**Kick-off memo: small electric slide actuator with built-in controller**

Builders of assembly and test machines want to replace short-stroke air cylinders. Compressed air is costly to run, and every new end position means moving stops by hand. They buy under yearly call-off contracts and fit units on existing machine beds, so the interfaces below are fixed.

**Performance**
- Stroke 50 mm, speed 120 mm/s, push 136 N at the tool face.
- Payload 9 kg, level mounting only. At rest, its centre of gravity may lie 100 mm to the side.
- Stops repeat within 0.1 mm.
- Three million cycles out and back.

**Room**
- At most 220 mm long with the cable's plug fitted, 135 mm wide, and 50 mm from bed to tool face.
- At most 1.1 kg without cable.

**Interfaces**
- Bed: four M3 screws from below on 75 x 16 mm, entering up to 4.5 mm; two 3 mm pins on the centre line, 50 mm apart, midway in the pattern.
- Tool: four M3 on 25 x 29 mm, and two 3 mm pins 29 mm apart across the travel.
- Supply: 24 V DC, 2.5 A. There is no cabinet space for a drive.
- Signals: on/off, as for an air valve, with end signals and an alarm. The machine's safety relay cuts motor power alone; the slide must not restart by itself.
- Fitters set the unit on the spot, or with their present pendant (8-pole mini-DIN, plug body 13.5 mm).

**Surroundings**
- Dry, indoors, IP20. Chips and small screws fall on the unit and must not reach its running parts.

**Business**
- 4,000 a year, middle price class. Cost matters, but a stopped machine costs the buyer more.
- We have machining, grinding, assembly and test. Regular suppliers cover castings, profiles, plastics, rubber, sheet metal, springs, electronics, cables and standard motion components.

The designer's answer:

**1. What the payload does to the guide**

The worst case is 90 N hanging 100 mm to the side, a roll moment of 9 N m. The 136 N push acts at the tool face, above the drive, so it also tips the slider. Level mounting means that nothing has to be held up when power goes.

**2. Where the motor goes**

- In line, the slide's 142.5 mm, the motor's 20 mm shaft, its 51 mm body and an 11 mm encoder make 224.5 mm. That breaks the 220 mm limit before controller and plug.
- Under the slide, a 28 mm motor and a 45 mm slide make 73 mm against 50.
- Beside the slide, folded back by a belt, everything fits. The motor's axis lies 48 mm from the screw, and the controller shares its 75 x 35 mm housing.

**3. Screw, belt and motor**

Push torque is F x lead / (2π x efficiency). A 6 x 2 ball screw at 90 % and a belt at 95 % need 136 x 0.002 / (2π x 0.855) = 0.051 N m. The NEMA 11 stepper holds 0.12 N m.

- A 5 mm lead would need 0.127 N m, more than the motor holds.
- A 1 mm lead would need 7,200 rpm for 120 mm/s; 2 mm needs 3,600.
- A plain lead screw at about 40 % would need 0.114 N m, which leaves hardly any reserve.

Two 20-tooth pulleys and a 136 mm belt, 6 mm wide, give 1:1. The belt pulls 0.051 / 0.0064 = 8 N. An 800-count encoder closes the loop; one count is 0.0025 mm of travel.

A matched angular-contact pair in the rear block locates the screw. A small bearing floats in the front block, so heat can lengthen the screw freely.

**4. A guide built into the base**

A bought 12 mm rail with carriage is about 13 mm high. Under the nut it would lift the tool face to nearly 50 mm, and its ball rows stand much closer together. I put the rows in the base's side walls instead, 21.6 mm apart.

- The loaded row takes 9,000 / 21.6 + 45 = 462 N. Over 14 balls at 45 degrees that is 47 N a contact.
- The push acts 24 mm above the screw and adds about 26 N at the end balls. The arch is good for 590 N to ISO 14728-2, but the contact stays on its flank only up to 260 N.
- Rails and slider races are 100Cr6, 5 x 3 mm, swaged into 6063-T6 extrusions and ground in place. The aluminium keeps the mass down.
- Two circuits of 42 balls, 2.5 mm each, return through bores in the slider and moulded acetal caps.

**5. Keeping chips out while the slider passes**

A 0.1 mm strip closes the slot. It is 430 stainless, because magnets along the slot must hold it. Acetal ramps lift it over the slider's bridge in bends of R45, with 0.6 mm clear at the bridge's ends. Bending stress is E x t / 2R = 200,000 x 0.1 / 90 = 220 MPa, and it reverses at every pass, so the foil must be hard. Its temper and fatigue strength have to be settled before release. A snap-on acetal cover hides the hump. The tool pads stand 0.4 mm above it, so a tool plate never bears on plastic.

**6. Ends of travel**

There are 2 mm of overtravel at each end, then a TPU bumper. After 0.8 mm of squeeze a steel pin in the slider meets the block. At that point the slider cover is still 0.45 mm from the front cap. Homing runs against the rear bumper, which saves a limit switch.

**7. Controller, cables and settings**

An L-shaped board lies beside and behind the motor. A thermal pad takes the bridges' heat into the extruded sleeve. Display and six keys face outward, and a flap covers the pendant socket.

One 12-pole plug carries motor power, logic power and signals. If the motor rail falls below 19 V, the controller shuts the bridges off and gives the alarm until reset comes with both move signals off. Motor, encoder and panel leads stay inside the housing. No cable moves with the slider.

**8. How the pieces are made at 4,000 a year**

- **Extruded 6063-T6, then milled and anodised:** base, side covers, slider, sleeve. Each has one long constant section.
- **Die-cast A380, machined on seats, mounting faces and holes, painted:** end blocks, belt case, motor bracket. Their pockets and screw recesses need draft.
- **Injection-moulded:** front cap and belt cover in ABS; rear cap and end plate in PC-ABS V0; sliding pieces in acetal; light pipes in PC; flap in TPE.
- **Rails and races:** milled, hardened, ground after swaging.
- **Bumpers:** cut from TPU cord. **Circuit boards:** FR4, etched and fitted by a supplier.
- **Strip and its clamps:** laser-cut. **Retainer and spacer:** turned. **Ball retainers:** bent spring wire.
- **Bought:** motor, encoder, ball screw, bearings, balls, pulleys, belt, magnets, connectors, display, key film, thermal pad, locknut, standoffs, screws and pins.

**9. Order of assembly**

1. Swage in rails and races, grind the tracks, press in dowels, stop pins and the strip's ramps.
2. Fit the return caps, fill each circuit at its open track, hook on its wire. Run the slider into the base.
3. Insert screw and nut, with the nut's screws finger-tight. Fit the front bearing, side covers, magnets and end blocks.
4. Clamp the bearing pair. Run the slider to the rear and tighten the nut's screws through key holes in retainer and block, so that the nut centres itself on the screw. Fit the screw's pulley.
5. Clamp the strip's rear end, snap on the slider cover, then clamp the front end without tension. Fit the front cap and belt case.
6. Build the motor unit separately. Offer it up, fit the belt, pull the unit outward with 15 N and tighten its four screws in their slots. Close the belt cover.

For service, the belt is reached under its cover by two screws. Guide and screw are greased through the slot with the strip lifted.

**10. Check against the brief**

| Target | Verdict |
|---|---|
| Stroke 50 mm | Met, with 2 mm over at each end |
| Push 136 N | Met on torque at slow pushing speed: 0.051 N m, where the motor holds 0.12 |
| 120 mm/s | To be tested: motor torque at 3,600 rpm with 9 kg. The 136 N push isn't shown at this speed: the motor's torque curve must give 0.051 N m there |
| 9 kg, 100 mm to the side | Met by calculation for the guide's static load: 47 N a contact, 73 N with the push added, against 260 N. The pads hang on arms of 19 x 3 mm: (9,000 / 29 + 45) x 7.2 / (19 x 3² / 6) = 90 MPa, about half of yield. The notch at the neck's 0.4 mm fillet and fatigue aren't in that sum and have to be worked out |
| Repeat within 0.1 mm | To be tested |
| Three million cycles | Shown for the screw only up to 14 N of friction. Full force both ways takes 150 million turns. A 0.7 kN screw would give (700/136)³ = 136 million: enough for full force one way, which takes 75 million, but 14 million short both ways. Screw and nut are therefore a 6 x 2 pair rated for 0.8 kN, which gives (800/136)³ = 204 million turns, or 152 million with 14 N of friction on top. Friction must be measured; more of it calls for a higher rating. The nut is dearer, and 19 mm long instead of 15, to hold one more turn of balls; the slider's bore has room for it. The guide's life over 300 km has to be calculated, and the whole unit's endurance is still to be tested |
| 220 x 135 x 50 mm | Met: 196.4 with plug, 119.5, 45 |
| 1.1 kg | 0.9 kg estimated; to be weighed |
| Bed, tool and pendant interfaces | Bed met: M3 on 75 x 16, 5 mm deep, pins 50 apart. Tool met: M3 on 25 x 29, pins 29 apart. The pendant's 13.5 mm plug passes a 13.8 mm hole; its pinout and protocol must be asked of the buyer |
| 24 V, 2.5 A | Met: 2.2 A, of which the motor takes 2 |
| On/off signals, setting on the spot, no restart by itself | Inputs, outputs, keys and display are provided; to be tested with the firmware |
| IP20, chips | To be tested |
| Middle price | Not costed; suppliers' prices at 4,000 a year are needed |

**Trade-offs and open points**

- The screw runs back and there is no brake, so upright use is excluded.
- The guide's load figures hold only if the track flanks are ground to the arch's radius. That needs a dressed wheel and its own inspection.
- The bearing pair's 30 N of preload is used up at roughly 85 N. Above that one bearing, rated 1.1 kN, carries the push alone.
- The motor housing hangs from the belt case and doesn't touch the bed, so vibration needs a test.
- The bumpers suit homing and slow overruns, not a full-speed run into the end with 9 kg. A power cut can cause one, so this stays open: bumpers and stop pins must be sized for the payload's 9 x 0.12² / 2 = 0.065 J plus the energy of screw and rotor.
- Strip and ramps rub on each other; the endurance test must show how fast they wear.

design.py (build123d, millimetres) builds the pieces and their assembly, and ends with product, the parts list, where each made piece names the folder of its shop programs. Its other words: bodies: what moves as one, the first standing still; joins: how the copies of a body hold; joints: a tree, each at 0 in the pose drawn; stops: copies that meet at the end of a range; couples: gears, screws, belts and cables; cables: drawn only; order: each copy with the way it comes from, and how far; show: about six seconds of the product at work; stands: false if it is held, hung or bolted down; mounted: what a wall, door or bench holds; bends: pressed aside as the other moves; in_place: wound, tied or threaded where it sits; carries: the load of its use; yearly: how many are made in a year; spec: the ratings, loads, sizes and flows of such a product; turn: leaves its place by turning; drives: what moves each axis; tools: tool points with their payload; unit: two parts of one bought reducer or screw. Part 1 of 3:

FILE: design.py
"""Electric slider, 35 wide, 50 stroke, with a belt-folded stepper motor and its controller in the motor housing."""

import math

from build123d import *


# ---------------------------------------------------------------- axes and stations along the travel
WIDTH = 35
STROKE = 50
OVERTRAVEL = 2  # at each end, up to the bumper
LEAD = 2  # of the ball screw
AXIS_Z = 21  # height of screw and motor
MOTOR_Y = -48
BASE_X, BASE_L = 15, 113.5
REAR_X, REAR_L = BASE_X + BASE_L, 14
CASE_X = REAR_X + REAR_L
HOME_X = 96  # middle of the slider
SLEEVE_X, SLEEVE_L = 43.5, 75
BRACKET_X, BRACKET_L = SLEEVE_X + SLEEVE_L, 20

PITCH = {2: 0.4, 2.5: 0.45, 3: 0.5}  # ISO metric coarse threads
CLEAR = {2: 2.4, 2.5: 2.9, 3: 3.4}  # ISO 273 clearance holes
LEAD_IN = 0.4  # chamfer of bores and spigots
SHUT_OFF = 3  # lean of the edges along which a mould's halves shut on each other


def both_sides(*spots):
    """Spots (y, z) and their mirror images across y = 0."""
    return [(side * y, z) for y, z in spots for side in (1, -1)]


def above_below(*spots):
    """Spots (y, z) and their mirror images across z = 0."""
    return [(y, side * z) for y, z in spots for side in (1, -1)]


# ---------------------------------------------------------------- ball guide
# the arch bears 590 N to ISO 14728-2, and the contact stays on its flank up to 260 N.
BALL_D, BALLS = 2.5, 42  # balls in each of the two circuits; their grade is chosen to take up the guide's play
BALL_Y, BALL_Z = 10.8, 9.5  # loaded row
RETURN_Y, RETURN_D, RETURN_LEAD_IN = 4.7, 3, 0.2  # return bore
TURN_Y, TURN_R = (BALL_Y + RETURN_Y) / 2, (BALL_Y - RETURN_Y) / 2
RAIL_W, RAIL_T, RAIL_BEVEL, RAIL_R = 5, 3, 0.9, 0.3
RAIL_GAP = 0.4  # from a rail's face to the balls' middle
RAIL_PROUD = 0.3  # a rail stands this far out of its dovetail
SEAT_PLAY, SWAGE_AT = 0.05, 3.2  # a rail slides into its milled seat; two rollers, this far from its middle, then swage the lips over its bevels
ARCH_R, CONTACT = 0.52 * BALL_D, 45  # gothic arch: radius of its flanks, and contact angle
RELIEF_W, RELIEF_DEPTH = 0.8, 1.6  # slot in the track's root, for grease and the ball retainer
RUN_IN = [(0, 0.3), (1.2, 0.03), (3.6, -0.01)]  # from a track's end: distance, and room round the ball; a mouth wider than the turn, then a crown
WIRE_D, WIRE_R, WIRE_PLAY = 0.4, 0.8, 0.1  # ball retainer: wire, radius of its bends, gap to the balls
WIRE_Y = BALL_Y + BALL_D / 2 + WIRE_PLAY + WIRE_D / 2
WIRE_HOOK_Y, WIRE_HOOK_L, WIRE_GROOVE = 9.8, 2.4, (0.6, 0.5)  # its hooks lie in grooves (width, depth) of the return caps

# ---------------------------------------------------------------- base and side covers
BASE_FLOOR, BASE_LEDGE, BASE_TOP, BASE_WALL_Y = 5, 13, 15, 15.8
HOOK_Y, HOOK_W, HOOK_DROP, HOOK_PLAY = 13.9, 1, 1.1, 0.2  # the side cover hooks into the base's wall
MOUNT_HOLES = [(BASE_L / 2 + x, y) for x in (-37.5, 37.5) for y in (-8, 8)]  # M3 on 75 x 16; screws enter 4.5 at most
MOUNT_PIN_X, MOUNT_SLOT_X = BASE_L / 2 - 25, BASE_L / 2 + 25  # 3 H7 hole and slot, 50 apart
MOUNT_PIN_D, MOUNT_PIN_DEPTH, MOUNT_SLOT_L = 3, 3, 4
BASE_SCREWS, BASE_THREAD = both_sides((12.5, 3.3)), 7  # M3 in both ends
DOWELS, DOWEL_D, DOWEL_L = both_sides((6, 2.6)), 2.5, 6
DOWEL_TIGHT, DOWEL_FREE, DOWEL_DEPTH = 2.48, 2.52, 3.5  # reamed in the base and in the blocks
DECK_Z = 36  # the strip lies here
SHOULDER_Z, SHOULDER_Y, DECK_Y = 35.4, 14.7, 14.1
SIDE_WALL, LIP_Z, SLOT_Y = 1.5, 33.8, 8
MAGNET_Y, MAGNET_W, MAGNET_T, MAGNET_PLAY = 10.7, 3, 1, 0.15
SIDE_PORT, SIDE_PORT_R, SIDE_THREAD = (14.2, 27), 2.3, 7  # M2.5 screw port
SIDE_LINE = 0.8  # width of the groove along each side cover, level with its screws
TONGUE_L, TONGUE_Y, TONGUE_PLAY = 10, (14.4, 15.9), 0.25

# ---------------------------------------------------------------- end blocks and front cap
BLOCK_DRAFT, CORE_DRAFT = 1.5, 3
BLOCK_FOOT, BLOCK_TOP = 0.3, 36.6
BLOCK_FLANGE = 4.5  # metal under the heads of the fixing screws
FOOT_RECESS = (15.5, 6.4)  # half width and height of the recess for the base screws
SEAT_W, SEAT_CHAMFER = 21.2, 0.5  # milled seat of the strip
FRONT_L, FRONT_WALL = 11.4, 4
FRONT_BEARING, FRONT_SEAT = (4, 9, 4), 4.5  # 684: bore, outside, width; depth of its seat
FIXED_BEARING, FIXED_SEAT = (5, 13, 4), 9  # a matched angular-contact pair, face to face: clamping its rings preloads it
LIP_BORE = 10.5  # clears the inner rings
CREST_X, CREST_Z, CREST_GROOVE_Y = 10.2, 39.5, 11.9  # raised end of the rear block
RIB_STEP = [(2.4, 32), (4.6, SHOULDER_Z - 0.1)]  # (x, z) of the ramp beside each tongue
POCKET_R, POCKET_BLEND = 1.2, 0.8  # cored pockets, each as its limits in y and z and the x of its floor
FRONT_POCKETS = [((7, 14.5, 9.5, 21.5), FRONT_WALL - FRONT_L), ((-14.5, -7, 9.5, 21.5), FRONT_WALL - FRONT_L), ((3, 9, 28, 33), -5.5), ((-9, -3, 28, 33), -5.5)]
REAR_INNER_POCKETS = [((4, 11, 27.5, 33.5), 3.3), ((-11, -4, 27.5, 33.5), 3.3)]
REAR_OUTER_POCKETS = [((-1.9, 1.9, 30, 33.3), 3), ((-6.8, 6.8, 29.3, 34), 8.6), ((-6, 6, 8.8, 12), 6.5), ((12.2, 14.9, 14.5, 22), 3), ((-14.9, -12.2, 14.5, 22), 3)]
BUMPER_D, BUMPER_GRIP, BUMPER_L, BUMPER_Z = 6, 0.4, 7.5, 10.5  # its seat
BUMPER_SQUEEZE = 0.8  # then a steel pin in the slider meets the block, before any cover or cap does
STOP_D, STOP_TIGHT, STOP_L, STOP_Z = 3, 2.98, 12, 31.5  # the pin stands on the floor of its hole
CAP_L, CAP_W, CAP_BOW_R, CAP_NOSE_R, CAP_EDGE_R = 11, 28.5, 85, 1.4, 0.7
CAP_Z, CAP_WALL = (9, 41.2), 1.4
CAP_SKIRT_Z = 36.45  # lower edge of its side walls, over the block's front edge
CAP_SCREWS, CAP_SEAT = both_sides((10, 15)), 1.2  # M2

# ---------------------------------------------------------------- slider
SLIDER_L, SLIDER_Z, SLIDER_TOP = 44, 5.5, 45  # the body's length, under the covers
WAIST = [(10.1, 15), (11.8, 18), (11.8, 23.5), (7.3, 29.5)]  # flank round the nut, up to the neck
WING_Z, BRIDGE_Z, BRIDGE_L = 36.5, 39.5, 19  # the strip passes over the bridge
PAD_L, PAD_Y, PAD_CHAMFER = 33, 11.9, 0.6
CATCH_L, CATCH_Z = 1, 39  # rebate under each end of the pads, for the cover's hooks
LOAD_HOLES, LOAD_THREAD = [(x, y) for x in (-12.5, 12.5) for y in (-14.5, 14.5)], 5  # M3 on 25 x 29
LOAD_PINS, LOAD_PIN_D, LOAD_PIN_DEPTH = [(0, -14.5), (0, 14.5)], 3, 5  # 3 H7
LEDGE_Z, LEDGE_W, LEDGE_R = 35.8, 23, 2.5  # milled ledges for the strip guides
GUIDE_W, GUIDE_END = 11.6, 20.5
GUIDE_PEGS, GUIDE_PEG_D, GUIDE_PEG_L = [(13.5, -3), (13.5, 3)], 2.5, 4.5  # longer than a guide can rise under the cover
RETURN_CAP = (5.6, 21.8, 6.6)  # thick, wide, high
RETURN_SEAT, RETURN_THREAD = 3.1, 6.5  # under the screw's head; thread in the slider
RETURN_PEGS, RETURN_PEG_D, RETURN_PEG_L = both_sides((2.2, 2.4)), 1.4, 2  # from the balls' plane
SCOOP_PLAY, SCOOP_L = 0.2, 4.8  # a lip on each side of the cap runs in the base rail's track and lifts the balls out of it
TURN_GUIDE_W, TURN_GUIDE_H, TURN_GUIDE_R, TURN_GUIDE_GRIP = 4.6, 4.4, 1.2, 0.08  # a half spool, pressed into the cap by its square flanges
STUB_NOTCH = (1.8, 1.3)  # width and depth of the cap's notches, in which the stub of a guide's gate stands free
COVER_L, COVER_W, COVER_END_R, COVER_WALL = 63.5, 35.3, 3, 1.5
COVER_Z, COVER_PLAY = (37.1, 44.6), 0.2
ROOF_Z, WINDOW_DRAFT = COVER_Z[1] - COVER_WALL, 0.6  # underside of the cover's top; draft of its windows, hooks and ribs
WINDOW_LEAN = (ROOF_Z - COVER_Z[0]) * math.tan(math.radians(WINDOW_DRAFT))
COVER_NOTCH = (21.2, 37.6)  # width and height of the notch in each end, which clears the rear clamp
WIPER_X, WIPER_W, WIPER_Z = (27.8, 28.8), 20.4, 36.45  # a rib inside each end lays the strip back on its magnets
COVER_GROOVE_Y, COVER_GROOVE = 11.1, 0.3
COVER_SLIT = (1, 15.7)  # slit beside each pad: its width and inner end
ARM_Y, ARM_T, BARB, BARB_Z = (12.4, 15.1), 0.9, 0.5, 38.4  # four hooks snap under the pads' ends: about 20 N on, 30 N off

# ---------------------------------------------------------------- dust strip and its clamps
STRIP_W, STRIP_T = 21, 0.1
STRIP_X = (4, 137.2)  # ends
HUMP_R, HUMP_RUN = 45, 30  # the guides lift the strip in two S-bends, clear of the slider's bridge
HUMP_ANGLE = math.asin(HUMP_RUN / 2 / HUMP_R)
CLAMP_T, CLAMP_R, CLAMP_PITCH = 1, 1.5, 11
REAR_CLAMP_X, REAR_CLAMP_L = 134.4, 8.5
FRONT_CLAMP_X, FRONT_CLAMP_L = 7, 6.4
CLAMP_THREAD = 5.7
STRIP_HOLES = [(x, side * CLAMP_PITCH / 2, CLEAR[d]) for x, d in ((FRONT_CLAMP_X, 2.5), (REAR_CLAMP_X, 3)) for side in (1, -1)]

# ---------------------------------------------------------------- ball screw 6 x 2 and belt stage
SCREW_D, COLLAR_D, COLLAR_L = 6, 7.4, 2
SHOULDER_X = CASE_X - FIXED_SEAT  # the collar bears on the fixed bearings here
LOCK_THREAD, JOURNAL_L = 6.5, 17.5  # M5 x 0.5 at the journal's end
LOCKNUT_D, LOCKNUT_FLATS, LOCKNUT_T = 13, 11, 5  # a set screw with a brass tip locks it on the thread
LOCK_L, LOCK_TIP, LOCK_OUT, LOCK_IN = 4, 1.4, 0.7, 0.8  # that screw's length; its tip's diameter, and how far this stands out and sits in
DRIVE_D, SHAFT_FLAT = 4, 0.5
NUT_D, NUT_L, NUT_FLANGE, NUT_FLANGE_T, NUT_FLATS = 12, 19, 24, 3.5, 16  # long enough for the turns of balls that 0.8 kN takes
NUT_BORE = NUT_D + 0.4  # the nut floats here until the screw, clamped in its bearings, has centred it
KEY_HOLE = 3.2  # through retainer and rear block, for the key that then tightens the nut's screws
NUT_SCREWS, NUT_THREAD = both_sides((9, AXIS_Z)), 7.5  # M3 on an 18 circle
RETAINER_D, RETAINER_T, RETAINER_SPIGOT, RETAINER_PLAY = 23, 2.5, 1.3, 0.04
RETAINER_X = SHOULDER_X + 2 * FIXED_BEARING[2] + RETAINER_SPIGOT  # its flange stays off the block, so that it clamps the rings
RETAINER_PITCH, RETAINER_ANGLE, RETAINER_THREAD, RETAINER_SINK_D = 17.2, math.radians(35), 6, 4.5  # M2, countersunk to clear the locknut's spanner
RETAINER_SCREWS = above_below(*both_sides((RETAINER_PITCH / 2 * math.cos(RETAINER_ANGLE), RETAINER_PITCH / 2 * math.sin(RETAINER_ANGLE))))
SPACER_BORE, SPACER_D, SPACER_L = 5.1, 7.4, 4.3
RING_EDGE = 0.3  # chamfer of retainer and spacer
TEETH, BELT_PITCH, BELT_W = 20, 2, 6  # GT2
PULLEY_D, PULLEY_FACE, PULLEY_RIM = 16, 7, 1
PULLEY_TIP_D, PULLEY_GROOVE = 12.22, 0.75
SCREW_HUB = dict(d=10, length=6, screws_at=3, screw=3)  # slimmer than the teeth, so that the belt slips on over it
MOTOR_HUB = dict(d=PULLEY_D, length=8, screws_at=3.5, screw=5)  # as wide as the flange, so that this pulley guides the belt on both sides
DRIVE_L = PULLEY_RIM + PULLEY_FACE + SCREW_HUB["length"]
BELT_X = SHOULDER_X + JOURNAL_L + PULLEY_RIM + PULLEY_FACE / 2

# ---------------------------------------------------------------- belt case and cover, from the screw's axis
CASE_HALF, CASE_R, CASE_DRAFT = 16.7, 2.2, 1
CASE_STEP, CASE_STEP_Y = CASE_X - BRACKET_X - BRACKET_L, -27.7
CASE_DEPTH, CASE_BOW_R, CASE_RIM_R = 25.8, 260, 0.6
CASE_RIM, CASE_FLOOR, CASE_MOTOR_FLOOR = 14.7, 3, 3.5  # inside
CASE_SCREWS, CASE_THREAD = above_below(*both_sides((10, 10.5))), 8  # M3
UNIT_SCREWS = above_below(*both_sides((7, 10.8)))  # M2.5, from the motor's axis
TENSION, UNIT_SLOT_W = (-1, 1.2), 2.7  # travel of the motor unit in its slots
LID_X, LID_HALF, LID_WALL = 27, 15.3, 1.5
LID_SCREWS, LID_BOSS_X, LID_THREAD = above_below((MOTOR_Y / 2, 10.4)), 21, 5.5  # M2

# ---------------------------------------------------------------- motor: NEMA 11 face
MOTOR_S, MOTOR_L, MOTOR_CAPS = 28, 51, (6, 8)
MOTOR_PILOT, MOTOR_PILOT_H, PILOT_BORE = 22, 2, 22.1
MOTOR_THREAD = 2.5  # a screw may enter by 2 at most
MOTOR_SCREWS = above_below(*both_sides((11.5, 11.5)))
SHAFT_D, SHAFT_L, SHAFT_FLAT_L, STUB_D, STUB_L = 5, 20, 15, 4, 8
MOTOR_LEADS_Z = MOTOR_CAPS[1] / 2 - MOTOR_L
ENCODER_D, ENCODER_H, ENCODER_FOOT, ENCODER_PITCH, ENCODER_THREAD = 20, 11, 1.5, 24, 3.5
ENCODER_SCREWS = both_sides((ENCODER_PITCH / 2, 0))

# ---------------------------------------------------------------- motor housing, from the motor's axis
HOUSING_Y, HOUSING_R = (-53.8, 21.2), 1.2
HOUSING_HALF = 17.5  # half height
SLEEVE_WALL, END_WALL, LUG_T = 1.8, 2.2, 2
INNER_PORT_Y, OUTER_PORT_Y, PORT_Z = 18.7, -45, 12.3  # M2 screw ports
PORTS = above_below((INNER_PORT_Y, PORT_Z), (OUTER_PORT_Y, PORT_Z))
PORT_R, PORT_THREAD = 2.3, 5
WELL_R = 2.25  # room for an M2 pan head
KEY_L, KEY_Y, KEY_Z, KEY_PLAY = 1.5, -18, 6.5, 0.3  # keys that centre bracket and cap in the sleeve; the film's tail runs between two
BRACKET_WALL = 5  # in front of the motor
BRACKET_STEP_Y, BRACKET_SLOPE = -16.4, [(17.5, -16.5), (4, HOUSING_Y[0])]
WINDOW_L, WINDOW_Y, WINDOW_Z = 4, 16, 14.6  # corner window over the inner screws
SPIGOT_D, SPIGOT_L, BRACKET_BORE = 19, 1.5, 16.5
MOTOR_SINK_D, MOTOR_SINK = 5, 3  # the heads have more play than the shanks
MOTOR_X = BRACKET_X + BRACKET_L - BRACKET_WALL
REAR_CAP_L, REAR_CAP_DRAFT, REAR_CAP_R, REAR_CAP_END = 28.5, 1.3, 1.8, 2
PLATE_T, CHANNEL_LIP, CHANNEL_BLEND = 1.2, 1.5, 0.9
PLATE_PEGS, PLATE_PEG_D = [(-15, 10), (-15, -10)], 2
LAMPS_Y, PIPE_W, PIPE_HEAD, PIPE_Z = (-32.5, -38.5), 2.5, 6, 14
IO_Y, IO_W = -15.3, 26.7  # power and signal socket, 2 x 6 poles at 3.5 pitch
IO_H, IO_X = 10, (-31.3, -16.5)  # height
PENDANT_Y, FLAP_W, FLAP_T = 10.2, 14.2, 0.7
PENDANT_Z, PENDANT_W, PENDANT_L, PENDANT_RING = 1.5, 14, 12.8, (7.6, 9.4)  # mini-DIN 8: body, and the groove for its plug's shell
PENDANT_X, PENDANT_HOLE = 0.1 - REAR_CAP_L, 13.8  # its mouth lies just behind the end plate, whose hole passes a plug's body of 13.5
FLAP_RING, FLAP_GRIP = 3, 0.3  # the flap plugs this deep into that groove, and is this much thicker
STRAP_W, STUD_Z, STUD_D, STUD_BARB = 4.4, 12, 2.4, 0.4  # its strap hangs on a barbed stud, snapped through plate and cap
TAB_W, TAB_Z = 6, -12.3  # its tab hangs over a notch for a fingertip
NOTCH_Y, NOTCH_Z, NOTCH_X, NOTCH_WALL = (2, 14.2), -8.8, -25.7, 1.6  # that notch: sides, top, floor and wall
PLUG_BODY, PLUG_HOOD = (6, 29.8, 14), (23.2, 13.2, 13)  # length, width and height at the rear
PLUG_LEVERS = (34, 5, 2)  # width over both, height, length of their slope
PLUG_BOOT = (7.7, 2.2, 12, 9.5)  # lengths of cone and collar, and the cone's diameters
PLUG_L = PLUG_BODY[0] + PLUG_HOOD[0] + PLUG_BOOT[0] + PLUG_BOOT[1]
CABLE_D, CABLE_END_X = 7.3, -86.5

# ---------------------------------------------------------------- boards and panel, from the sleeve's rear end
BOARD_T, BOARD_Z, BOARD_PLAY = 1.6, -6.6, 0.2
BOARD_OUTLINE = [(-26, 18), (-26, -42), (72, -42), (72, -16.5), (24.5, -16.5), (24.5, 18)]
BOARD_R, BOARD_HOLE_D = 1, 3.2
BOARD_TILT, SLOT_MOUTH_Y, SLOT_MOUTH_D = 3, 17.4, 3.2  # the board goes in tilted about its slot, whose mouth is countersunk
STANDOFFS, STANDOFF_SINK_D = [(8, -36), (66, -36)], 6.8
STANDOFF_M = 3  # thread, major diameter
STANDOFF_L = 8  # length
STANDOFF_AF = 5.5  # width across flats
STANDOFF_DEPTH = 4.0  # thread depth from each end; half of L where it runs right through
LAND_Y = -31  # the floor is thicker from here outward, for the countersunk screws
SINK_Y, SINK_W, SINK_GAP = -24, 8, 1.6  # T-rib that takes the bridges' heat through a pad
HEAT_PAD_X, HEAT_PAD = 46, (26, SINK_W, 2)
LAMP_X = -24.5
MOTOR_SOCKET, ENCODER_SOCKET, PANEL_SOCKET = (-5, -20), (-5, 9), (-9, -34)
PANEL_Y, PANEL_L, PANEL_H = -49.15, 74.6, 30.8  # outer face and size of the panel board
PANEL_PLUG = (12, 4)  # x and height of its socket
TAIL_X, TAIL_SLOT, TAIL_Y = 10, (2, 10), -50.6  # the key film's tail passes the wall beside the keys, and runs along it to the sleeve's mouth
TAIL_SOCKET_X, TAIL_SOCKET = 1.2, (5.2, 12.2, 1.9)  # there it turns round the board's edge into its socket: mouth; depth, width, height
FILM_X, FILM, FILM_DEPTH = 37.5, (62, 26, 3), 0.6  # middle; length, height, corner; recess
SCREEN_X, SCREEN, DISPLAY = 51, (24, 13, 1.5), (26.7, 19.3, 2.4)
DISPLAY_Z = -2.1  # 21.7 x 10.9, lies this far off the glass's middle, and so in the middle of the window
DISPLAY_SLOT, DISPLAY_SLOT_Z, DISPLAY_LAND_Z = (24, 1.6), -8.6, -5.4  # the display's tail passes the board and is soldered behind it
KEYS = [(x, z) for x in (17.5, 25, 32.5) for z in (-5, 5)]
PH = dict(pitch=2, ends=3.9, deep=4.5, high=6, mated=8)  # JST PH
GH = dict(pitch=1.25, ends=4.5, deep=4.25, high=4.05, mated=5.7)  # JST GH
PLUG_GRIP = 0.06  # a plug is this much larger than its socket

UP = (Align.CENTER, Align.CENTER, Align.MIN)
DOWN = (Align.CENTER, Align.CENTER, Align.MAX)


# ================================================================ features that several pieces share
def outline(y0, y1, z0, z1, r=0):
    """A rectangle between two pairs of limits, with round corners."""
    with BuildSketch() as sketch:
        with Locations(((y0 + y1) / 2, (z0 + z1) / 2)):
            if r:
                RectangleRounded(abs(y1 - y0), abs(z1 - z0), r)
            else:
                Rectangle(abs(y1 - y0), abs(z1 - z0))
    return sketch.sketch


def disc(y, z, r):
    with BuildSketch() as sketch:
        with Locations((y, z)):
            Circle(r)
    return sketch.sketch


def mirrored(half):
    """The corners of a section that is symmetric about y = 0, from those of its +y half."""
    return half + [(-y, z) for y, z in reversed(half)]


def drafted(sketch, start, end, angle, blend=0, plane=Plane.YZ):
    """The sketch at start, drawn to end along the plane's normal, narrowing by the draft angle; blend rounds its far edge."""
    with BuildPart() as body:
        extrude(sketch, amount=abs(end - start))
        if angle:
            draft(body.faces().sort_by(Axis.Z)[1:-1], Plane.XY, angle)
        if blend:
            fillet(body.faces().sort_by(Axis.Z)[-1].edges(), blend)
        if end < start:
            mirror(about=Plane.XY, mode=Mode.REPLACE)
    return plane.offset(start).location * body.part


def tapered(limits, r, narrow, wide, angle, blend=0, plane=Plane.YZ):
    """A drafted pocket or boss, given by the limits and corner radius of its narrow end."""
    grow = abs(wide - narrow) * math.tan(math.radians(angle))
    y0, y1, z0, z1 = *sorted(limits[:2]), *sorted(limits[2:])
    return drafted(outline(y0 - grow, y1 + grow, z0 - grow, z1 + grow, r and r + grow), wide, narrow, angle, blend, plane)


def facing(way, x, spots):
    """Places at (x, y, z) for each spot (y, z), with their own z along +x or -x."""
    return [Location((x, y, z), (0, 90 * way, 0)) for y, z in spots]


def bore(d, depth, lead_in=LEAD_IN):
    """A bore below z = 0, with its lead-in."""
    with BuildPart() as hole:
        Cylinder(d / 2, depth, align=DOWN)
        if lead_in:
            Cone(d / 2, d / 2 + lead_in, lead_in, align=DOWN)
    return hole.part


def tap_drill(d, depth):
    """Diameter and depth of the drilled hole under a thread."""
    return d - PITCH[d], depth + 2 * PITCH[d]


def tapped(d, depth):
    """A blind tapped hole below z = 0."""
    core, drilled = tap_drill(d, depth)
    with BuildPart() as hole:
        Cylinder(d / 2, depth, align=DOWN)
        Cylinder(core / 2, drilled, align=DOWN)
    return hole.part


def ream_drill(d, depth):
    """Diameter and depth of the drilled hole under a reamed one."""
    return round(d - 0.1, 1), depth + 0.6


def reamed(d, depth, lead_in=LEAD_IN):
    """A blind reamed hole below z = 0."""
    core, drilled = ream_drill(d, depth)
    with BuildPart() as hole:
        add(bore(d, depth, lead_in))
        Cylinder(core / 2, drilled, align=DOWN)
    return hole.part


def screw_port(d):
    """An extruded screw port at the core size of its thread, open toward -y."""
    core = d - PITCH[d]
    with BuildSketch() as port:
        Circle(core / 2)
        Polygon((0, 0), (-2 * d, 2 * d * math.tan(math.radians(32))), (-2 * d, -2 * d * math.tan(math.radians(32))), align=None)
        Circle(1.5 * d, mode=Mode.INTERSECT)
    return port.sketch


def fine_groove(y, top, length, wide=0.6):
    """A V-groove along x in a level face."""
    with BuildPart() as groove:
        with BuildSketch(Plane.YZ):
            Polygon((y, top - wide / 2), (y + wide, top + wide / 2), (y - wide, top + wide / 2), align=None)
        extrude(amount=length, both=True)
    return groove.part


# ================================================================ base, guide and side covers
def dovetail(face_y, way, stock, swaged):
    """Corners of the seat for a rail whose face lies at face_y and whose back lies toward way, from below.
    It is milled open, out of its stock; swaging then moves the metal of two grooves into the lips."""
    half, lip = RAIL_W / 2, RAIL_BEVEL - RAIL_PROUD
    groove = lip / math.sqrt(2)
    if swaged:
        lower = [(RAIL_PROUD, SWAGE_AT + groove), (RAIL_PROUD + groove, SWAGE_AT), (RAIL_PROUD, SWAGE_AT - groove), (RAIL_PROUD, half - lip), (RAIL_BEVEL, half), (RAIL_T, half)]
    else:
        lower = [(d, half + SEAT_PLAY / 2 - stock) for d in (RAIL_PROUD, RAIL_T - stock)]
    return [(face_y + way * d, BALL_Z - h) for d, h in lower] + [(face_y + way * d, BALL_Z + h) for d, h in reversed(lower)]


def base_section(stock=0, swaged=False):
    """Stock stands on the underside and in the rails' seats."""
    inner = BALL_Y + RAIL_GAP + RAIL_PROUD
    near, far, low = HOOK_Y - HOOK_W / 2 - HOOK_PLAY, HOOK_Y + HOOK_W / 2 + HOOK_PLAY, BASE_TOP - HOOK_DROP - HOOK_PLAY
    half = [(WIDTH / 2, -stock), (WIDTH / 2, BASE_LEDGE), (BASE_WALL_Y, BASE_LEDGE), (BASE_WALL_Y, BASE_TOP),
            (far, BASE_TOP), (far, low), (near, low), (near, BASE_TOP), (inner, BASE_TOP),
            *reversed(dovetail(BALL_Y + RAIL_GAP, 1, stock, swaged)), (inner, BASE_FLOOR)]
    with BuildSketch() as section:
        Polygon(*mirrored(half), align=None)
        fillet([v for v in section.vertices() if abs(v.Y - BASE_FLOOR) < 0.01], 0.8)
        fillet(section.vertices().group_by(Axis.Y)[-1], 0.4)
        chamfer(section.vertices().group_by(Axis.Y)[0], 0.4 + stock)
    return section.sketch


def make_base(swaged=True):
    with BuildPart() as base:
        with BuildSketch(Plane.YZ):
            add(base_section(swaged=swaged))
        extrude(amount=BASE_L)
        for way, x in ((-1, 0), (1, BASE_L)):
            with Locations(*facing(way, x, BASE_SCREWS)):
                add(tapped(3, BASE_THREAD), mode=Mode.SUBTRACT)
            with Locations(*facing(way, x, DOWELS)):
                add(reamed(DOWEL_TIGHT, DOWEL_DEPTH, 0.3), mode=Mode.SUBTRACT)
        with Locations(*[(x, y, BASE_FLOOR) for x, y in MOUNT_HOLES]):
            Hole(1.5, BASE_FLOOR)
        with Locations(Location((MOUNT_PIN_X, 0, 0), (180, 0, 0))):
            add(reamed(MOUNT_PIN_D, MOUNT_PIN_DEPTH), mode=Mode.SUBTRACT)
        with BuildSketch():
            with Locations((MOUNT_SLOT_X, 0)):
                SlotOverall(MOUNT_SLOT_L, MOUNT_PIN_D)
        extrude(amount=MOUNT_PIN_DEPTH, mode=Mode.SUBTRACT)
    return base.part


def arch_centre(side):
    """(y, z) of the centre of the track's flank on that side; it lies beyond the ball's."""
    beyond, angle = ARCH_R - BALL_D / 2, math.radians(CONTACT)
    return -side * beyond * math.sin(angle), RAIL_GAP + beyond * math.cos(angle)


def run_in():
    """The room at a track's end, below z = 0, about the balls' line."""
    with BuildPart() as room:
        with BuildSketch(Plane.XZ):
            Polygon((0, 0), (0, -RUN_IN[-1][0]), *[(BALL_D / 2 + gap, -depth) for depth, gap in reversed(RUN_IN)], align=None)
        revolve(axis=Axis.Z)
    return room.part


def rail(length):
    """Along x about its middle; the track faces +z from z = 0."""
    with BuildSketch() as arch:
        add(disc(*arch_centre(1), ARCH_R))
        add(disc(*arch_centre(-1), ARCH_R), mode=Mode.INTERSECT)
    with BuildPart() as bar:
        with BuildSketch(Plane.YZ) as section:
            add(outline(-RAIL_W / 2, RAIL_W / 2, -RAIL_T, 0))
            chamfer(section.vertices().group_by(Axis.Y)[-1], RAIL_BEVEL)
            fillet(section.vertices().group_by(Axis.Y)[0], RAIL_R)
            add([arch.sketch, outline(-RELIEF_W / 2, RELIEF_W / 2, -RELIEF_DEPTH, 0)], mode=Mode.SUBTRACT)
        extrude(amount=length / 2, both=True)
        with Locations(*facing(1, length / 2, [(0, RAIL_GAP)]), *facing(-1, -length / 2, [(0, RAIL_GAP)])):
            add(run_in(), mode=Mode.SUBTRACT)
    return bar.part


def make_base_rail():
    return rail(BASE_L - 0.5)


def make_slider_race():
    return rail(SLIDER_L - 0.1)


def side_cover_section():
    outer, inner, port_y, port_z = WIDTH / 2, WIDTH / 2 - SIDE_WALL, *SIDE_PORT
    hook_z = BASE_TOP + 0.1
    with BuildSketch() as section:
        Polygon((outer, BASE_LEDGE + 0.1), (outer, SHOULDER_Z), (SHOULDER_Y, SHOULDER_Z), (DECK_Y, DECK_Z), (SLOT_Y, DECK_Z),
                (SLOT_Y, LIP_Z), (inner, LIP_Z), (inner, BASE_LEDGE + 0.1), align=None)
        fillet([v for v in section.vertices() if (v.X, v.Y) == (outer, SHOULDER_Z)], 0.9)
        fillet(section.vertices().group_by(Axis.X)[0], 0.4)
        add(outline(MAGNET_Y - MAGNET_W / 2 - MAGNET_PLAY, MAGNET_Y + MAGNET_W / 2 + MAGNET_PLAY, DECK_Z - MAGNET_T, DECK_Z), mode=Mode.SUBTRACT)
        add(outline(HOOK_Y - HOOK_W / 2, inner, hook_z, hook_z + 1.2))
        add(outline(HOOK_Y - HOOK_W / 2, HOOK_Y + HOOK_W / 2, BASE_TOP - HOOK_DROP, hook_z))
        add(disc(port_y, port_z, SIDE_PORT_R))
        add(outline(port_y, inner, port_z - SIDE_PORT_R, port_z + SIDE_PORT_R))
        with Locations(SIDE_PORT):
            add(screw_port(2.5), mode=Mode.SUBTRACT)
        with Locations((outer, port_z)):
            RegularPolygon(SIDE_LINE / 2, 4, mode=Mode.SUBTRACT)
    return section.sketch


def make_far_side_cover():
    with BuildPart() as cover:
        with BuildSketch(Plane.YZ):
            add(side_cover_section())
        extrude(amount=BASE_L)
        with BuildSketch(Plane.YZ.offset(BASE_L)):  # tongue, which lies in the rear block
            add(side_cover_section())
            add(outline(*TONGUE_Y, LIP_Z, DECK_Z), mode=Mode.INTERSECT)
        extrude(amount=TONGUE_L)
        with Locations(*facing(-1, 0, [SIDE_PORT]), *facing(1, BASE_L, [SIDE_PORT])):
            add(bore(2.5, SIDE_THREAD, 0), mode=Mode.SUBTRACT)
    return cover.part


def make_near_side_cover():
    with BuildPart() as cover:
        add(make_far_side_cover())
        mirror(about=Plane.XZ, mode=Mode.REPLACE)
    return cover.part


def make_magnet():
    with BuildPart() as magnet:
        Box(BASE_L - 0.5, MAGNET_W, MAGNET_T, align=DOWN)
    return magnet.part


# ================================================================ end blocks
def end_gap(way):
    """From the slider's body to the front (-1) or rear (1) block, at the end of the overtravel."""
    return (REAR_X - HOME_X if way > 0 else HOME_X - STROKE - BASE_X) - SLIDER_L / 2 - OVERTRAVEL


def bumper_depth(way):
    """How deep the bumper sits in its block, so that it meets the return cap there."""
    return BUMPER_L + RETURN_CAP[0] - end_gap(way)


def stop_depth(way):
    """How deep the stop pin sits in the slider, so that it meets the block once the bumper is squeezed."""
    return STOP_L + BUMPER_SQUEEZE - end_gap(way)


def seat_chamfers(start, end):
    """Along both edges of the strip's seat."""
    half = SEAT_W / 2 + SEAT_CHAMFER
    with BuildPart() as chamfers:
        with BuildSketch(Plane.YZ.offset(start)):
            Polygon(*mirrored([(SEAT_W / 2, BLOCK_TOP - SEAT_CHAMFER), (half + 0.5, BLOCK_TOP + 0.5)]), align=None)
        extrude(amount=end - start)
    return chamfers.part


def screw_recesses(way, length):
    """Cored room for the heads of the screws that hold a block to base and side covers; it opens toward way."""
    half, high = FOOT_RECESS
    floor, mouth, (port_y, port_z) = way * BLOCK_FLANGE, way * (length + 1), SIDE_PORT
    return [tapered((-half, half, -5, high), 1.2, floor, mouth, 2),
            *[tapered((side * (port_y - 2.4), side * 25, port_z - 2.4, port_z + 2.4), 2, floor, mouth, 2) for side in (1, -1)]]


def cored(pockets, mouth):
    return [tapered(limits, POCKET_R, floor, mouth, CORE_DRAFT, POCKET_BLEND) for limits, floor in pockets]


def front_block_pockets():
    """Cored from the inner face: four pockets, and the leads of the bearing's and the bumper's seats."""
    return cored(FRONT_POCKETS, 1) + [drafted(disc(0, AXIS_Z, FRONT_BEARING[1] / 2 - 0.3), 1, FRONT_WALL - FRONT_L - 1, CORE_DRAFT, POCKET_BLEND),
                                      drafted(disc(0, BUMPER_Z, BUMPER_D / 2 - 0.3), 1, 0.4 - bumper_depth(-1), CORE_DRAFT)]


def front_block_blank(stock=0):
    """As cast, from its inner face at x = 0 toward -x; stock stands on that face."""
    with BuildSketch() as section:
        Polygon(*mirrored([(WIDTH / 2, BLOCK_FOOT), (WIDTH / 2, SHOULDER_Z), (SHOULDER_Y + 0.3, SHOULDER_Z), (DECK_Y, BLOCK_TOP)]), align=None)
        fillet([v for v in section.vertices() if abs(v.X) > WIDTH / 2 - 0.01], 1.1)
    with BuildPart() as block:
        add(drafted(section.sketch, 0, -FRONT_L, BLOCK_DRAFT, 0.6))
        if stock:
            extrude(block.faces().sort_by(Axis.X)[-1], amount=stock)
        add(screw_recesses(-1, FRONT_L), mode=Mode.SUBTRACT)
        add(front_block_pockets(), mode=Mode.SUBTRACT)
    return block.part


def make_front_block():
    with BuildPart() as block:
        add(front_block_blank())
        with Locations(*facing(1, 0, [(0, AXIS_Z)])):
            add(bore(FRONT_BEARING[1], FRONT_SEAT), mode=Mode.SUBTRACT)
        with Locations(*facing(1, 0, [(0, BUMPER_Z)])):
            add(bore(BUMPER_D, bumper_depth(-1)), mode=Mode.SUBTRACT)
        for spots, d, lead_in in ((BASE_SCREWS, CLEAR[3], 0), (both_sides(SIDE_PORT), CLEAR[2.5], 0), (DOWELS, DOWEL_FREE, 0.3)):
            with Locations(*facing(1, 0, spots)):
                add(bore(d, BLOCK_FLANGE, lead_in), mode=Mode.SUBTRACT)
        with Locations(*facing(-1, -FRONT_L, CAP_SCREWS)):
            Hole(1, FRONT_WALL)
        with Locations((0, 0, DECK_Z)):
            Box(3 * FRONT_L, SEAT_W, 2, align=UP, mode=Mode.SUBTRACT)
        add(seat_chamfers(-FRONT_L, 0), mode=Mode.SUBTRACT)
        with Locations(*[(FRONT_CLAMP_X - BASE_X, side * CLAMP_PITCH / 2, DECK_Z) for side in (1, -1)]):
            add(tapped(2.5, CLAMP_THREAD), mode=Mode.SUBTRACT)
    return block.part


def rear_block_relief():
    """What the die takes off the rear block's top, in front of its crest: the deck, and a rebate and a ramp for each tongue."""
    (x0, z0), (x1, z1), lean = *RIB_STEP, math.tan(math.radians(SHUT_OFF))
    near, far, low = TONGUE_Y[0] - TONGUE_PLAY, TONGUE_Y[1] + TONGUE_PLAY, LIP_Z - TONGUE_PLAY
    half = [(25, 50), (25, DECK_Z), (far, DECK_Z), (far, low), (near, low), (near, BLOCK_TOP)]
    with BuildSketch() as section:
        Polygon(*reversed(mirrored(half)), align=None)
        offset(amount=(CREST_X + 1) * math.tan(math.radians(BLOCK_DRAFT)), kind=Kind.INTERSECTION)
    with BuildPart() as relief:
        add(drafted(section.sketch, -1, CREST_X, BLOCK_DRAFT))
        for side in (1, -1):
            with BuildSketch(Plane.XZ.offset(-side * (far - 0.1))):
                Polygon((-1, z0 - (x0 + 1) * lean), (x0, z0), (x1, z1), (CREST_X, z1 + (CREST_X - x1) * lean), (CREST_X, BLOCK_TOP), (-1, BLOCK_TOP), align=None)
            extrude(amount=-side * 8)
    return relief.part


def rear_block_pockets():
    """Cored from the inner face: two pockets, and the lead of the bumper's seat."""
    return cored(REAR_INNER_POCKETS, -1) + [drafted(disc(0, BUMPER_Z, BUMPER_D / 2 - 0.3), -1, bumper_depth(1) - 0.4, CORE_DRAFT)]


def rear_block_blank(stock=0):
    """As cast, from its inner face at x = 0 toward +x; stock stands on both faces."""
    mouth = REAR_L + 1
    with BuildPart() as block:
        add(drafted(outline(-WIDTH / 2, WIDTH / 2, BLOCK_FOOT, CREST_Z, 1.5), 0, REAR_L, BLOCK_DRAFT, 1))
        if stock:
            for face in block.faces().filter_by(Axis.X):
                extrude(face, amount=stock)
        add(rear_block_relief(), mode=Mode.SUBTRACT)
        for side in (1, -1):
            with Locations(Location((CREST_X, 0, CREST_Z - CREST_X * math.tan(math.radians(BLOCK_DRAFT))), (0, BLOCK_DRAFT, 0))):
                add(fine_groove(side * CREST_GROOVE_Y, 0, REAR_L - CREST_X + 1, 0.7), mode=Mode.SUBTRACT)
        add(screw_recesses(1, REAR_L), mode=Mode.SUBTRACT)
        add(rear_block_pockets() + cored(REAR_OUTER_POCKETS, mouth), mode=Mode.SUBTRACT)
        add(drafted(disc(0, AXIS_Z, FIXED_BEARING[1] / 2 - 0.2), mouth, REAR_L - FIXED_SEAT + 0.4, CORE_DRAFT), mode=Mode.SUBTRACT)
        add(drafted(disc(0, AXIS_Z, LIP_BORE / 2 - 0.2), REAR_L - FIXED_SEAT + 1, -1, CORE_DRAFT), mode=Mode.SUBTRACT)
    return block.part


def make_rear_block():
    with BuildPart() as block:
        add(rear_block_blank())
        with Locations(*facing(1, REAR_L, [(0, AXIS_Z)])):
            add(bore(FIXED_BEARING[1], FIXED_SEAT), mode=Mode.SUBTRACT)
            Hole(LIP_BORE / 2)
        with Locations(*facing(1, REAR_L, [(y, AXIS_Z + z) for y, z in RETAINER_SCREWS])):
            add(tapped(2, RETAINER_THREAD), mode=Mode.SUBTRACT)
        with Locations(*facing(1, REAR_L, NUT_SCREWS)):
            Hole(KEY_HOLE / 2)
        with Locations(*facing(1, REAR_L, [(y, AXIS_Z + z) for y, z in CASE_SCREWS])):
            add(tapped(3, CASE_THREAD), mode=Mode.SUBTRACT)
        with Locations(*facing(-1, 0, [(0, BUMPER_Z)])):
            add(bore(BUMPER_D, bumper_depth(1)), mode=Mode.SUBTRACT)
        for spots, d, lead_in in ((BASE_SCREWS, CLEAR[3], 0), (both_sides(SIDE_PORT), CLEAR[2.5], 0), (DOWELS, DOWEL_FREE, 0.3)):
            with Locations(*facing(-1, 0, spots)):
                add(bore(d, BLOCK_FLANGE, lead_in), mode=Mode.SUBTRACT)
        with BuildSketch(Plane.XY.offset(DECK_Z)):
            add(outline(-5, CREST_X, -SEAT_W / 2, SEAT_W / 2, CLAMP_R))
        extrude(amount=1, mode=Mode.SUBTRACT)
        add(seat_chamfers(0, CREST_X - CLAMP_R), mode=Mode.SUBTRACT)
        with Locations(*[(REAR_CLAMP_X - REAR_X, side * CLAMP_PITCH / 2, DECK_Z) for side in (1, -1)]):
            add(tapped(3, CLAMP_THREAD), mode=Mode.SUBTRACT)
    return block.part


def make_bumper():
    with BuildPart() as bumper:
        Cylinder((BUMPER_D + BUMPER_GRIP) / 2, BUMPER_L, align=UP)
    return bumper.part


def front_cap_room():
    """The room of the block and the strip clamp under the front cap, and the hollow behind its bowed face."""
    back, inner, roof = BASE_X - FRONT_L, CAP_W / 2 - CAP_WALL - 0.2, CAP_Z[1] - CAP_WALL - 0.2
    (screw_y, screw_z), boss = CAP_SCREWS[0], WELL_R + CAP_WALL
    with BuildPart() as room:
        add(tapered((-inner + 0.5, inner - 0.5, screw_z + boss, roof - 0.5), 0.6, 0, back, 1))
        add(tapered((boss - screw_y, screw_y - boss, CAP_Z[0] + CAP_WALL + 0.3, roof - 1), 0.6, 0, back, 1))
        with Locations((CAP_BOW_R, 0, 0)):
            Cylinder(CAP_BOW_R - CAP_WALL - 0.2, 200, mode=Mode.INTERSECT)
        add(tapered((-inner, inner, 0, roof), 0.6, back, CAP_L + 1, 1))
        add(tapered((-40, 40, -20, CAP_SKIRT_Z), 0, back, CAP_L + 1, SHUT_OFF))
    return room.part


def make_front_cap():
    """From its bowed tip at x = 0, at the product's heights."""
    with BuildPart() as cap:
        add(drafted(outline(-CAP_W / 2, CAP_W / 2, *CAP_Z), CAP_L, -1, 1))
        with Locations((CAP_BOW_R, 0, 0)):
            Cylinder(CAP_BOW_R, 200, mode=Mode.INTERSECT)
        bow = cap.faces().sort_by(Axis.X)[0].edges().sort_by(Axis.Z)
        fillet([bow[0], bow[-1]], CAP_NOSE_R)
        sides = cap.faces().sort_by(Axis.Y)
        fillet([edge for face in (sides[0], sides[-1]) for edge in face.edges().sort_by(Axis.X)[:-1]], CAP_EDGE_R)
        add(tapered((-CAP_W / 2 + 0.8, CAP_W / 2 - 0.8, CAP_Z[1] - 1, CAP_Z[1] + 0.3), 0.3, CAP_L - 1, CAP_L, 3))  # bead along the rear edge
        add(front_cap_room(), mode=Mode.SUBTRACT)
        for y, z in CAP_SCREWS:
            add(drafted(disc(y, z, WELL_R), 0, BASE_X - FRONT_L - CAP_SEAT, 2), mode=Mode.SUBTRACT)
        with Locations(*facing(-1, 0, CAP_SCREWS)):
            Hole(CLEAR[2] / 2)
    return cap.part


# ================================================================ slider
def slider_section(stock=0, swaged=False):
    """With the nut's bore and the return bores; stock stands on the pads, in the races' seats and in the nut's bore."""
    side, (neck, _), top = BALL_Y - RAIL_GAP - RAIL_PROUD, WAIST[-1], SLIDER_TOP + stock
    half = [(side, SLIDER_Z), *dovetail(BALL_Y - RAIL_GAP, -1, stock, swaged), *WAIST, (neck, WING_Z),
            (WIDTH / 2, WING_Z), (WIDTH / 2, top), (PAD_Y, top), (PAD_Y, BRIDGE_Z)]
    with BuildSketch() as section:
        Polygon(*mirrored(half), align=None)
        chamfer(section.vertices().group_by(Axis.Y)[-1], PAD_CHAMFER + stock)
        fillet([v for v in section.vertices() if abs(abs(v.X) - neck) < 0.01 and v.Y > AXIS_Z], 0.4)
        add(disc(0, AXIS_Z, NUT_BORE / 2 - stock), mode=Mode.SUBTRACT)
        with Locations(*both_sides((RETURN_Y, BALL_Z))):
            Circle(RETURN_D / 2, mode=Mode.SUBTRACT)
    return section.sketch


def make_slider(swaged=True):
    """About the middle of its length, at the product's heights."""
    with BuildPart() as slider:
        with BuildSketch(Plane.YZ):
            add(slider_section(swaged=swaged))
        extrude(amount=SLIDER_L / 2, both=True)
        for way in (1, -1):
            end = way * SLIDER_L / 2
            with Locations(*facing(way, end, [(0, BALL_Z)])):
                add(tapped(2.5, RETURN_THREAD), mode=Mode.SUBTRACT)
            with Locations(*facing(way, end, [(y, BALL_Z + z) for y, z in RETURN_PEGS])):
                Hole(RETURN_PEG_D / 2, RETURN_PEG_L + 0.5)
            with Locations(*facing(way, end, both_sides((RETURN_Y, BALL_Z)))):
                add(bore(RETURN_D, 1, RETURN_LEAD_IN), mode=Mode.SUBTRACT)
            with Locations(*facing(way, end, [(0, STOP_Z)])):
                add(bore(STOP_TIGHT, stop_depth(way), 0.3), mode=Mode.SUBTRACT)
            with BuildSketch(Plane.XY.offset(LEDGE_Z)):
                add(outline(way * BRIDGE_L / 2, way * SLIDER_L, -LEDGE_W / 2, LEDGE_W / 2, LEDGE_R))
                add(outline(way * PAD_L / 2, way * SLIDER_L, -WIDTH, WIDTH))
            extrude(amount=SLIDER_TOP - LEDGE_Z, mode=Mode.SUBTRACT)
            with Locations((way * PAD_L / 2, 0, LEDGE_Z)):
                Box(2 * CATCH_L, WIDTH, CATCH_Z - LEDGE_Z, align=UP, mode=Mode.SUBTRACT)
            with Locations(*[(way * x, y, LEDGE_Z) for x, y in GUIDE_PEGS]):
                add(reamed(GUIDE_PEG_D, GUIDE_PEG_L + 0.2, 0.3), mode=Mode.SUBTRACT)
        with Locations(*facing(1, SLIDER_L / 2, [(0, AXIS_Z)])):
            add(bore(NUT_BORE, 1), mode=Mode.SUBTRACT)
        with Locations(*facing(1, SLIDER_L / 2, NUT_SCREWS)):
            add(tapped(3, NUT_THREAD), mode=Mode.SUBTRACT)
        with Locations(*[(x, y, SLIDER_TOP) for x, y in LOAD_HOLES]):
            add(tapped(3, LOAD_THREAD), mode=Mode.SUBTRACT)
        with Locations(*[(x, y, SLIDER_TOP) for x, y in LOAD_PINS]):
            add(reamed(LOAD_PIN_D, LOAD_PIN_DEPTH), mode=Mode.SUBTRACT)
    return slider.part

def ball_places():
    """The balls of both circuits, evenly spread, from the middle of the slider."""
    turn = math.pi * BALL_D / (2 * math.asin(BALL_D / 2 / TURN_R))  # length of a turn, from ball to ball
    places = []
    for k in range(BALLS // 2):
        s = (k + 0.5) * 2 * (SLIDER_L + turn) / BALLS
        a = math.pi * max(s - SLIDER_L, 0) / turn
        x, y = min(s, SLIDER_L) - SLIDER_L / 2 + TURN_R * math.sin(a), TURN_R * math.cos(a)
        places += [(way * x, side * (TURN_Y + way * y), BALL_Z) for way in (1, -1) for side in (1, -1)]
    return places


def make_ball():
    with BuildPart() as ball:
        Sphere(BALL_D / 2)
    return ball.part


def guide_flanges(grip=0):
    """The outline of a return guide, and its mirror image behind x = 0."""
    with BuildPart() as flanges:
        with BuildSketch():
            RectangleRounded(TURN_GUIDE_W, TURN_GUIDE_W + grip, TURN_GUIDE_R)
        extrude(amount=(TURN_GUIDE_H + grip) / 2, both=True)
    return flanges.part


def ball_turns():
    """The ways of the balls in a return cap, each with the seat of its return guide."""
    with BuildPart() as turn:
        Cylinder(TURN_R, RETURN_D)
        Torus(TURN_R, RETURN_D / 2)
        add(guide_flanges())
    return [Pos(0, side * TURN_Y) * turn.part for side in (1, -1)]


def stub_notches():
    """Over and under each return guide, which so goes in either way up; its flanges close them."""
    (wide, deep), reach = STUB_NOTCH, RETURN_CAP[2] / 2 + 1
    return [tapered((side * TURN_Y - wide / 2, side * TURN_Y + wide / 2, -reach, reach), 0, deep, -1, SHUT_OFF) for side in (1, -1)]


def wire_grooves():
    """In a return cap's outer face: from each side inward, then upward, for the hooks of the ball retainers."""
    (wide, deep), (thick, _, high) = WIRE_GROOVE, RETURN_CAP
    hook, bend = WIRE_HOOK_Y + WIRE_D / 2, WIRE_R - WIRE_D / 2
    with BuildPart() as grooves:
        with BuildSketch(Plane.YZ.offset(thick - deep)) as plan:
            Polygon((hook - wide, -wide / 2), (WIRE_Y, -wide / 2), (WIRE_Y, wide / 2), (hook, wide / 2), (hook, high), (hook - wide, high), align=None)
            fillet([v for v in plan.vertices() if (v.X, v.Y) == (hook, wide / 2)], bend)
        extrude(amount=deep)
        mirror(about=Plane.XZ)
    return grooves.part


def make_return_cap():
    """From the slider's end face at x = 0, about the balls' plane."""
    thick, wide, high = RETURN_CAP
    with BuildPart() as cap:
        add(drafted(outline(-wide / 2, wide / 2, -high / 2, high / 2, 0.6), 0, thick, 1, 0.4))
        for side in (1, -1):
            add(drafted(disc(side * BALL_Y, 0, BALL_D / 2 - SCOOP_PLAY), 0, SCOOP_L, 0.6))
        add([*ball_turns(), *stub_notches(), wire_grooves()], mode=Mode.SUBTRACT)
        add(tapered((-2.6, 2.6, -high, high), 0, RETURN_SEAT, thick + 1, 2), mode=Mode.SUBTRACT)
        with Locations(*facing(1, thick, [(0, 0)])):
            Hole(CLEAR[2.5] / 2)
        with Locations(*facing(-1, 0, RETURN_PEGS)):
            Cylinder(RETURN_PEG_D / 2 - 0.05, RETURN_PEG_L, align=UP)
        chamfer(cap.edges().group_by(Axis.X)[0], 0.3)
    return cap.part


def make_return_guide():
    """Its groove completes the round way of the balls."""
    with BuildPart() as guide:
        add(guide_flanges(TURN_GUIDE_GRIP))
        chamfer(guide.edges().filter_by(Plane.XY), 0.2)
        Torus(TURN_R, RETURN_D / 2, mode=Mode.SUBTRACT)
        split(bisect_by=Plane.YZ)
    return guide.part


def retainer_corners():
    """The ball retainer's corners and ends, from the middle of the slider, about the balls' plane."""
    x = SLIDER_L / 2 + RETURN_CAP[0] - WIRE_GROOVE[1] + WIRE_D / 2
    half = [(WIRE_HOOK_Y, WIRE_HOOK_L), (WIRE_HOOK_Y, 0), (WIRE_Y, 0)]
    return [(-x, y, z) for y, z in half] + [(x, y, z) for y, z in reversed(half)]


def make_ball_retainer():
    """It keeps the loaded row in the slider while that is out of the base, and then runs clear in the rail's slot."""
    corners = retainer_corners()
    with BuildPart() as wire:
        with BuildLine():
            FilletPolyline(*corners, radius=WIRE_R)
        with BuildSketch(Plane(corners[0])):
            Circle(WIRE_D / 2)
        sweep()
    return wire.part


def strip_line(lift, start, end):
    """Edges of the strip's underside, raised by lift, in x and z from the slider's middle."""
    sin, cos = math.sin(HUMP_ANGLE), math.cos(HUMP_ANGLE)
    x, z = HUMP_RUN - (HUMP_R - lift) * sin, DECK_Z + HUMP_R - (HUMP_R - lift) * cos
    with BuildLine() as line:
        Line((start, DECK_Z + lift), (-HUMP_RUN, DECK_Z + lift))
        RadiusArc((-HUMP_RUN, DECK_Z + lift), (-x, z), lift - HUMP_R)
        RadiusArc((-x, z), (x, z), HUMP_R + lift)
        RadiusArc((x, z), (HUMP_RUN, DECK_Z + lift), lift - HUMP_R)
        Line((HUMP_RUN, DECK_Z + lift), (end, DECK_Z + lift))
    return line.edges()


def strip_layer(low, high, start, end, width):
    """What lies between two lifts of the strip's line."""
    with BuildPart() as layer:
        with BuildSketch(Plane.XZ):
            with BuildLine():
                add([*strip_line(low, start, end), *strip_line(high, start, end)])
                for x in (start, end):
                    Line((x, DECK_Z + low), (x, DECK_Z + high))
            make_face()
        extrude(amount=width / 2, both=True)
    return layer.part


def make_dust_strip():
    """From the slider's middle, as the slider lifts it."""
    with BuildPart() as strip:
        add(strip_layer(0, STRIP_T, STRIP_X[0] - HOME_X, STRIP_X[1] - HOME_X, STRIP_W))
        for x, y, d in STRIP_HOLES:
            with Locations((x - HOME_X, y, DECK_Z)):
                Hole(d / 2)
    return strip.part


def make_strip_guide():
    with BuildPart() as guide:
        add(drafted(outline(BRIDGE_L / 2 + 0.1, GUIDE_END, -GUIDE_W / 2, GUIDE_W / 2, 0.8), LEDGE_Z, SLIDER_TOP, 1, plane=Plane.XY))
        add(strip_layer(-0.03, 12, -COVER_L, COVER_L, STRIP_W), mode=Mode.SUBTRACT)
        with Locations(*[(x, y, LEDGE_Z) for x, y in GUIDE_PEGS]):
            Cylinder(GUIDE_PEG_D / 2 + 0.04, GUIDE_PEG_L, align=DOWN)
        chamfer(guide.edges().group_by(Axis.Z)[0], 0.3)
    return guide.part


def clamp(length, d):
    with BuildPart() as plate:
        with BuildSketch():
            RectangleRounded(length, STRIP_W, CLAMP_R)
            with GridLocations(1, CLAMP_PITCH, 1, 2):
                Circle(CLEAR[d] / 2, mode=Mode.SUBTRACT)
        extrude(amount=CLAMP_T)
    return plate.part


def make_rear_clamp():
    return clamp(REAR_CLAMP_L, 3)


def make_front_clamp():
    return clamp(FRONT_CLAMP_L, 2.5)


def cover_profile(wall):
    """The slider cover from the side, less a wall."""
    half, top = COVER_L / 2 - wall, COVER_Z[1] - wall
    lean = (top - COVER_Z[0]) * math.tan(math.radians(1))
    with BuildSketch() as profile:
        Polygon(*mirrored([(half, COVER_Z[0]), (half - lean, top)]), align=None)
        fillet(profile.vertices().group_by(Axis.Y)[-1], COVER_END_R - wall)
    return profile.sketch


def cover_body(wall):
    """The slider cover's outside, or with wall its inside."""
    half_l, half_w = COVER_L / 2 - wall, COVER_W / 2 - wall
    with BuildPart() as body:
        add(drafted(outline(-half_l, half_l, -half_w, half_w), COVER_Z[0], COVER_Z[1] - wall, 1, plane=Plane.XY))
        fillet(body.edges().filter_by(Axis.Y).group_by(Axis.Z)[-1], COVER_END_R - wall)
    return body.part


def cover_windows():
    """The windows for the pads, and the slits that part the hooks from the side walls."""
    slit, slit_y = COVER_SLIT
    with BuildPart() as windows:
        for side in (1, -1):
            for half, y in ((PAD_L / 2 + COVER_PLAY, PAD_Y - COVER_PLAY), (PAD_L / 2 + slit, slit_y)):
                add(tapered((-half, half, side * y, side * WIDTH), 0, COVER_Z[0], SLIDER_TOP, WINDOW_DRAFT, plane=Plane.XY))
    return windows.part


def cover_room():
    """The hollow of the slider cover, its end notches, and the gaps in its side walls beside the pads."""
    (notch_w, notch_z), gap = COVER_NOTCH, PAD_L / 2 + COVER_SLIT[0] + WINDOW_LEAN
    with BuildPart() as room:
        add(cover_body(COVER_WALL))
        add(tapered((-COVER_L / 2 - 1, COVER_L / 2 + 1, -notch_w / 2, notch_w / 2), 0, notch_z, COVER_Z[0], 5, plane=Plane.XY))
        add(tapered((-gap, gap, -COVER_W / 2 - 3, COVER_W / 2 + 3), 0, ROOF_Z, COVER_Z[0], SHUT_OFF, plane=Plane.XY))
    return room.part


def hook_tapers(near, far):
    """At each hook, what lies between its flanks from near to far along x; they widen toward its root."""
    return [tapered((way * near, way * far, side * ARM_Y[0], side * ARM_Y[1]), 0, COVER_Z[0], ROOF_Z, SHUT_OFF, plane=Plane.XY) for way in (1, -1) for side in (1, -1)]


def cover_hooks():
    """Each barb has a lead-in of about 30 degrees below, and above a ramp of 45 that lets go when the cover is pulled."""
    face, tip = PAD_L / 2 + COVER_PLAY, PAD_L / 2 - BARB
    root = face + 0.1
    with BuildPart() as hooks:
        with BuildSketch(Plane.XZ):
            Polygon((face, COVER_Z[0]), (face + ARM_T, COVER_Z[0]), (face + ARM_T + WINDOW_LEAN, ROOF_Z), (face + WINDOW_LEAN, ROOF_Z), align=None)
            Polygon((root, COVER_Z[0]), (root, BARB_Z + root - tip), (tip, BARB_Z), align=None)
            mirror(about=Plane.YZ)
        extrude(amount=COVER_W / 2, both=True)
        add(Part() + hook_tapers(tip - 1, face + ARM_T + 1), mode=Mode.INTERSECT)
    return hooks.part


def cover_ribs():
    """They stand on the slider's bridge, on both sides of the strip."""
    half, inner, outer = BRIDGE_L / 2 - 1, STRIP_W / 2 + 0.25, PAD_Y - COVER_PLAY - WINDOW_LEAN
    return [drafted(outline(-half, half, side * inner, side * outer), ROOF_Z, BRIDGE_Z, WINDOW_DRAFT, plane=Plane.XY) for side in (1, -1)]


def cover_groove(y):
    """A V-groove over the cover's top and down both its ends."""
    with BuildPart() as groove:
        for side, depth in ((-1, -COVER_GROOVE), (0, COVER_GROOVE), (1, -COVER_GROOVE)):
            with BuildSketch(Plane.XZ.offset(2 * side * COVER_GROOVE - y)):
                add(cover_profile(depth))
        loft(ruled=True)
    with BuildPart() as band:
        with BuildSketch(Plane.XZ.offset(-y)):
            add(cover_profile(-COVER_GROOVE))
        extrude(amount=2 * COVER_GROOVE, both=True)
        add(groove.part, mode=Mode.SUBTRACT)
    return band.part
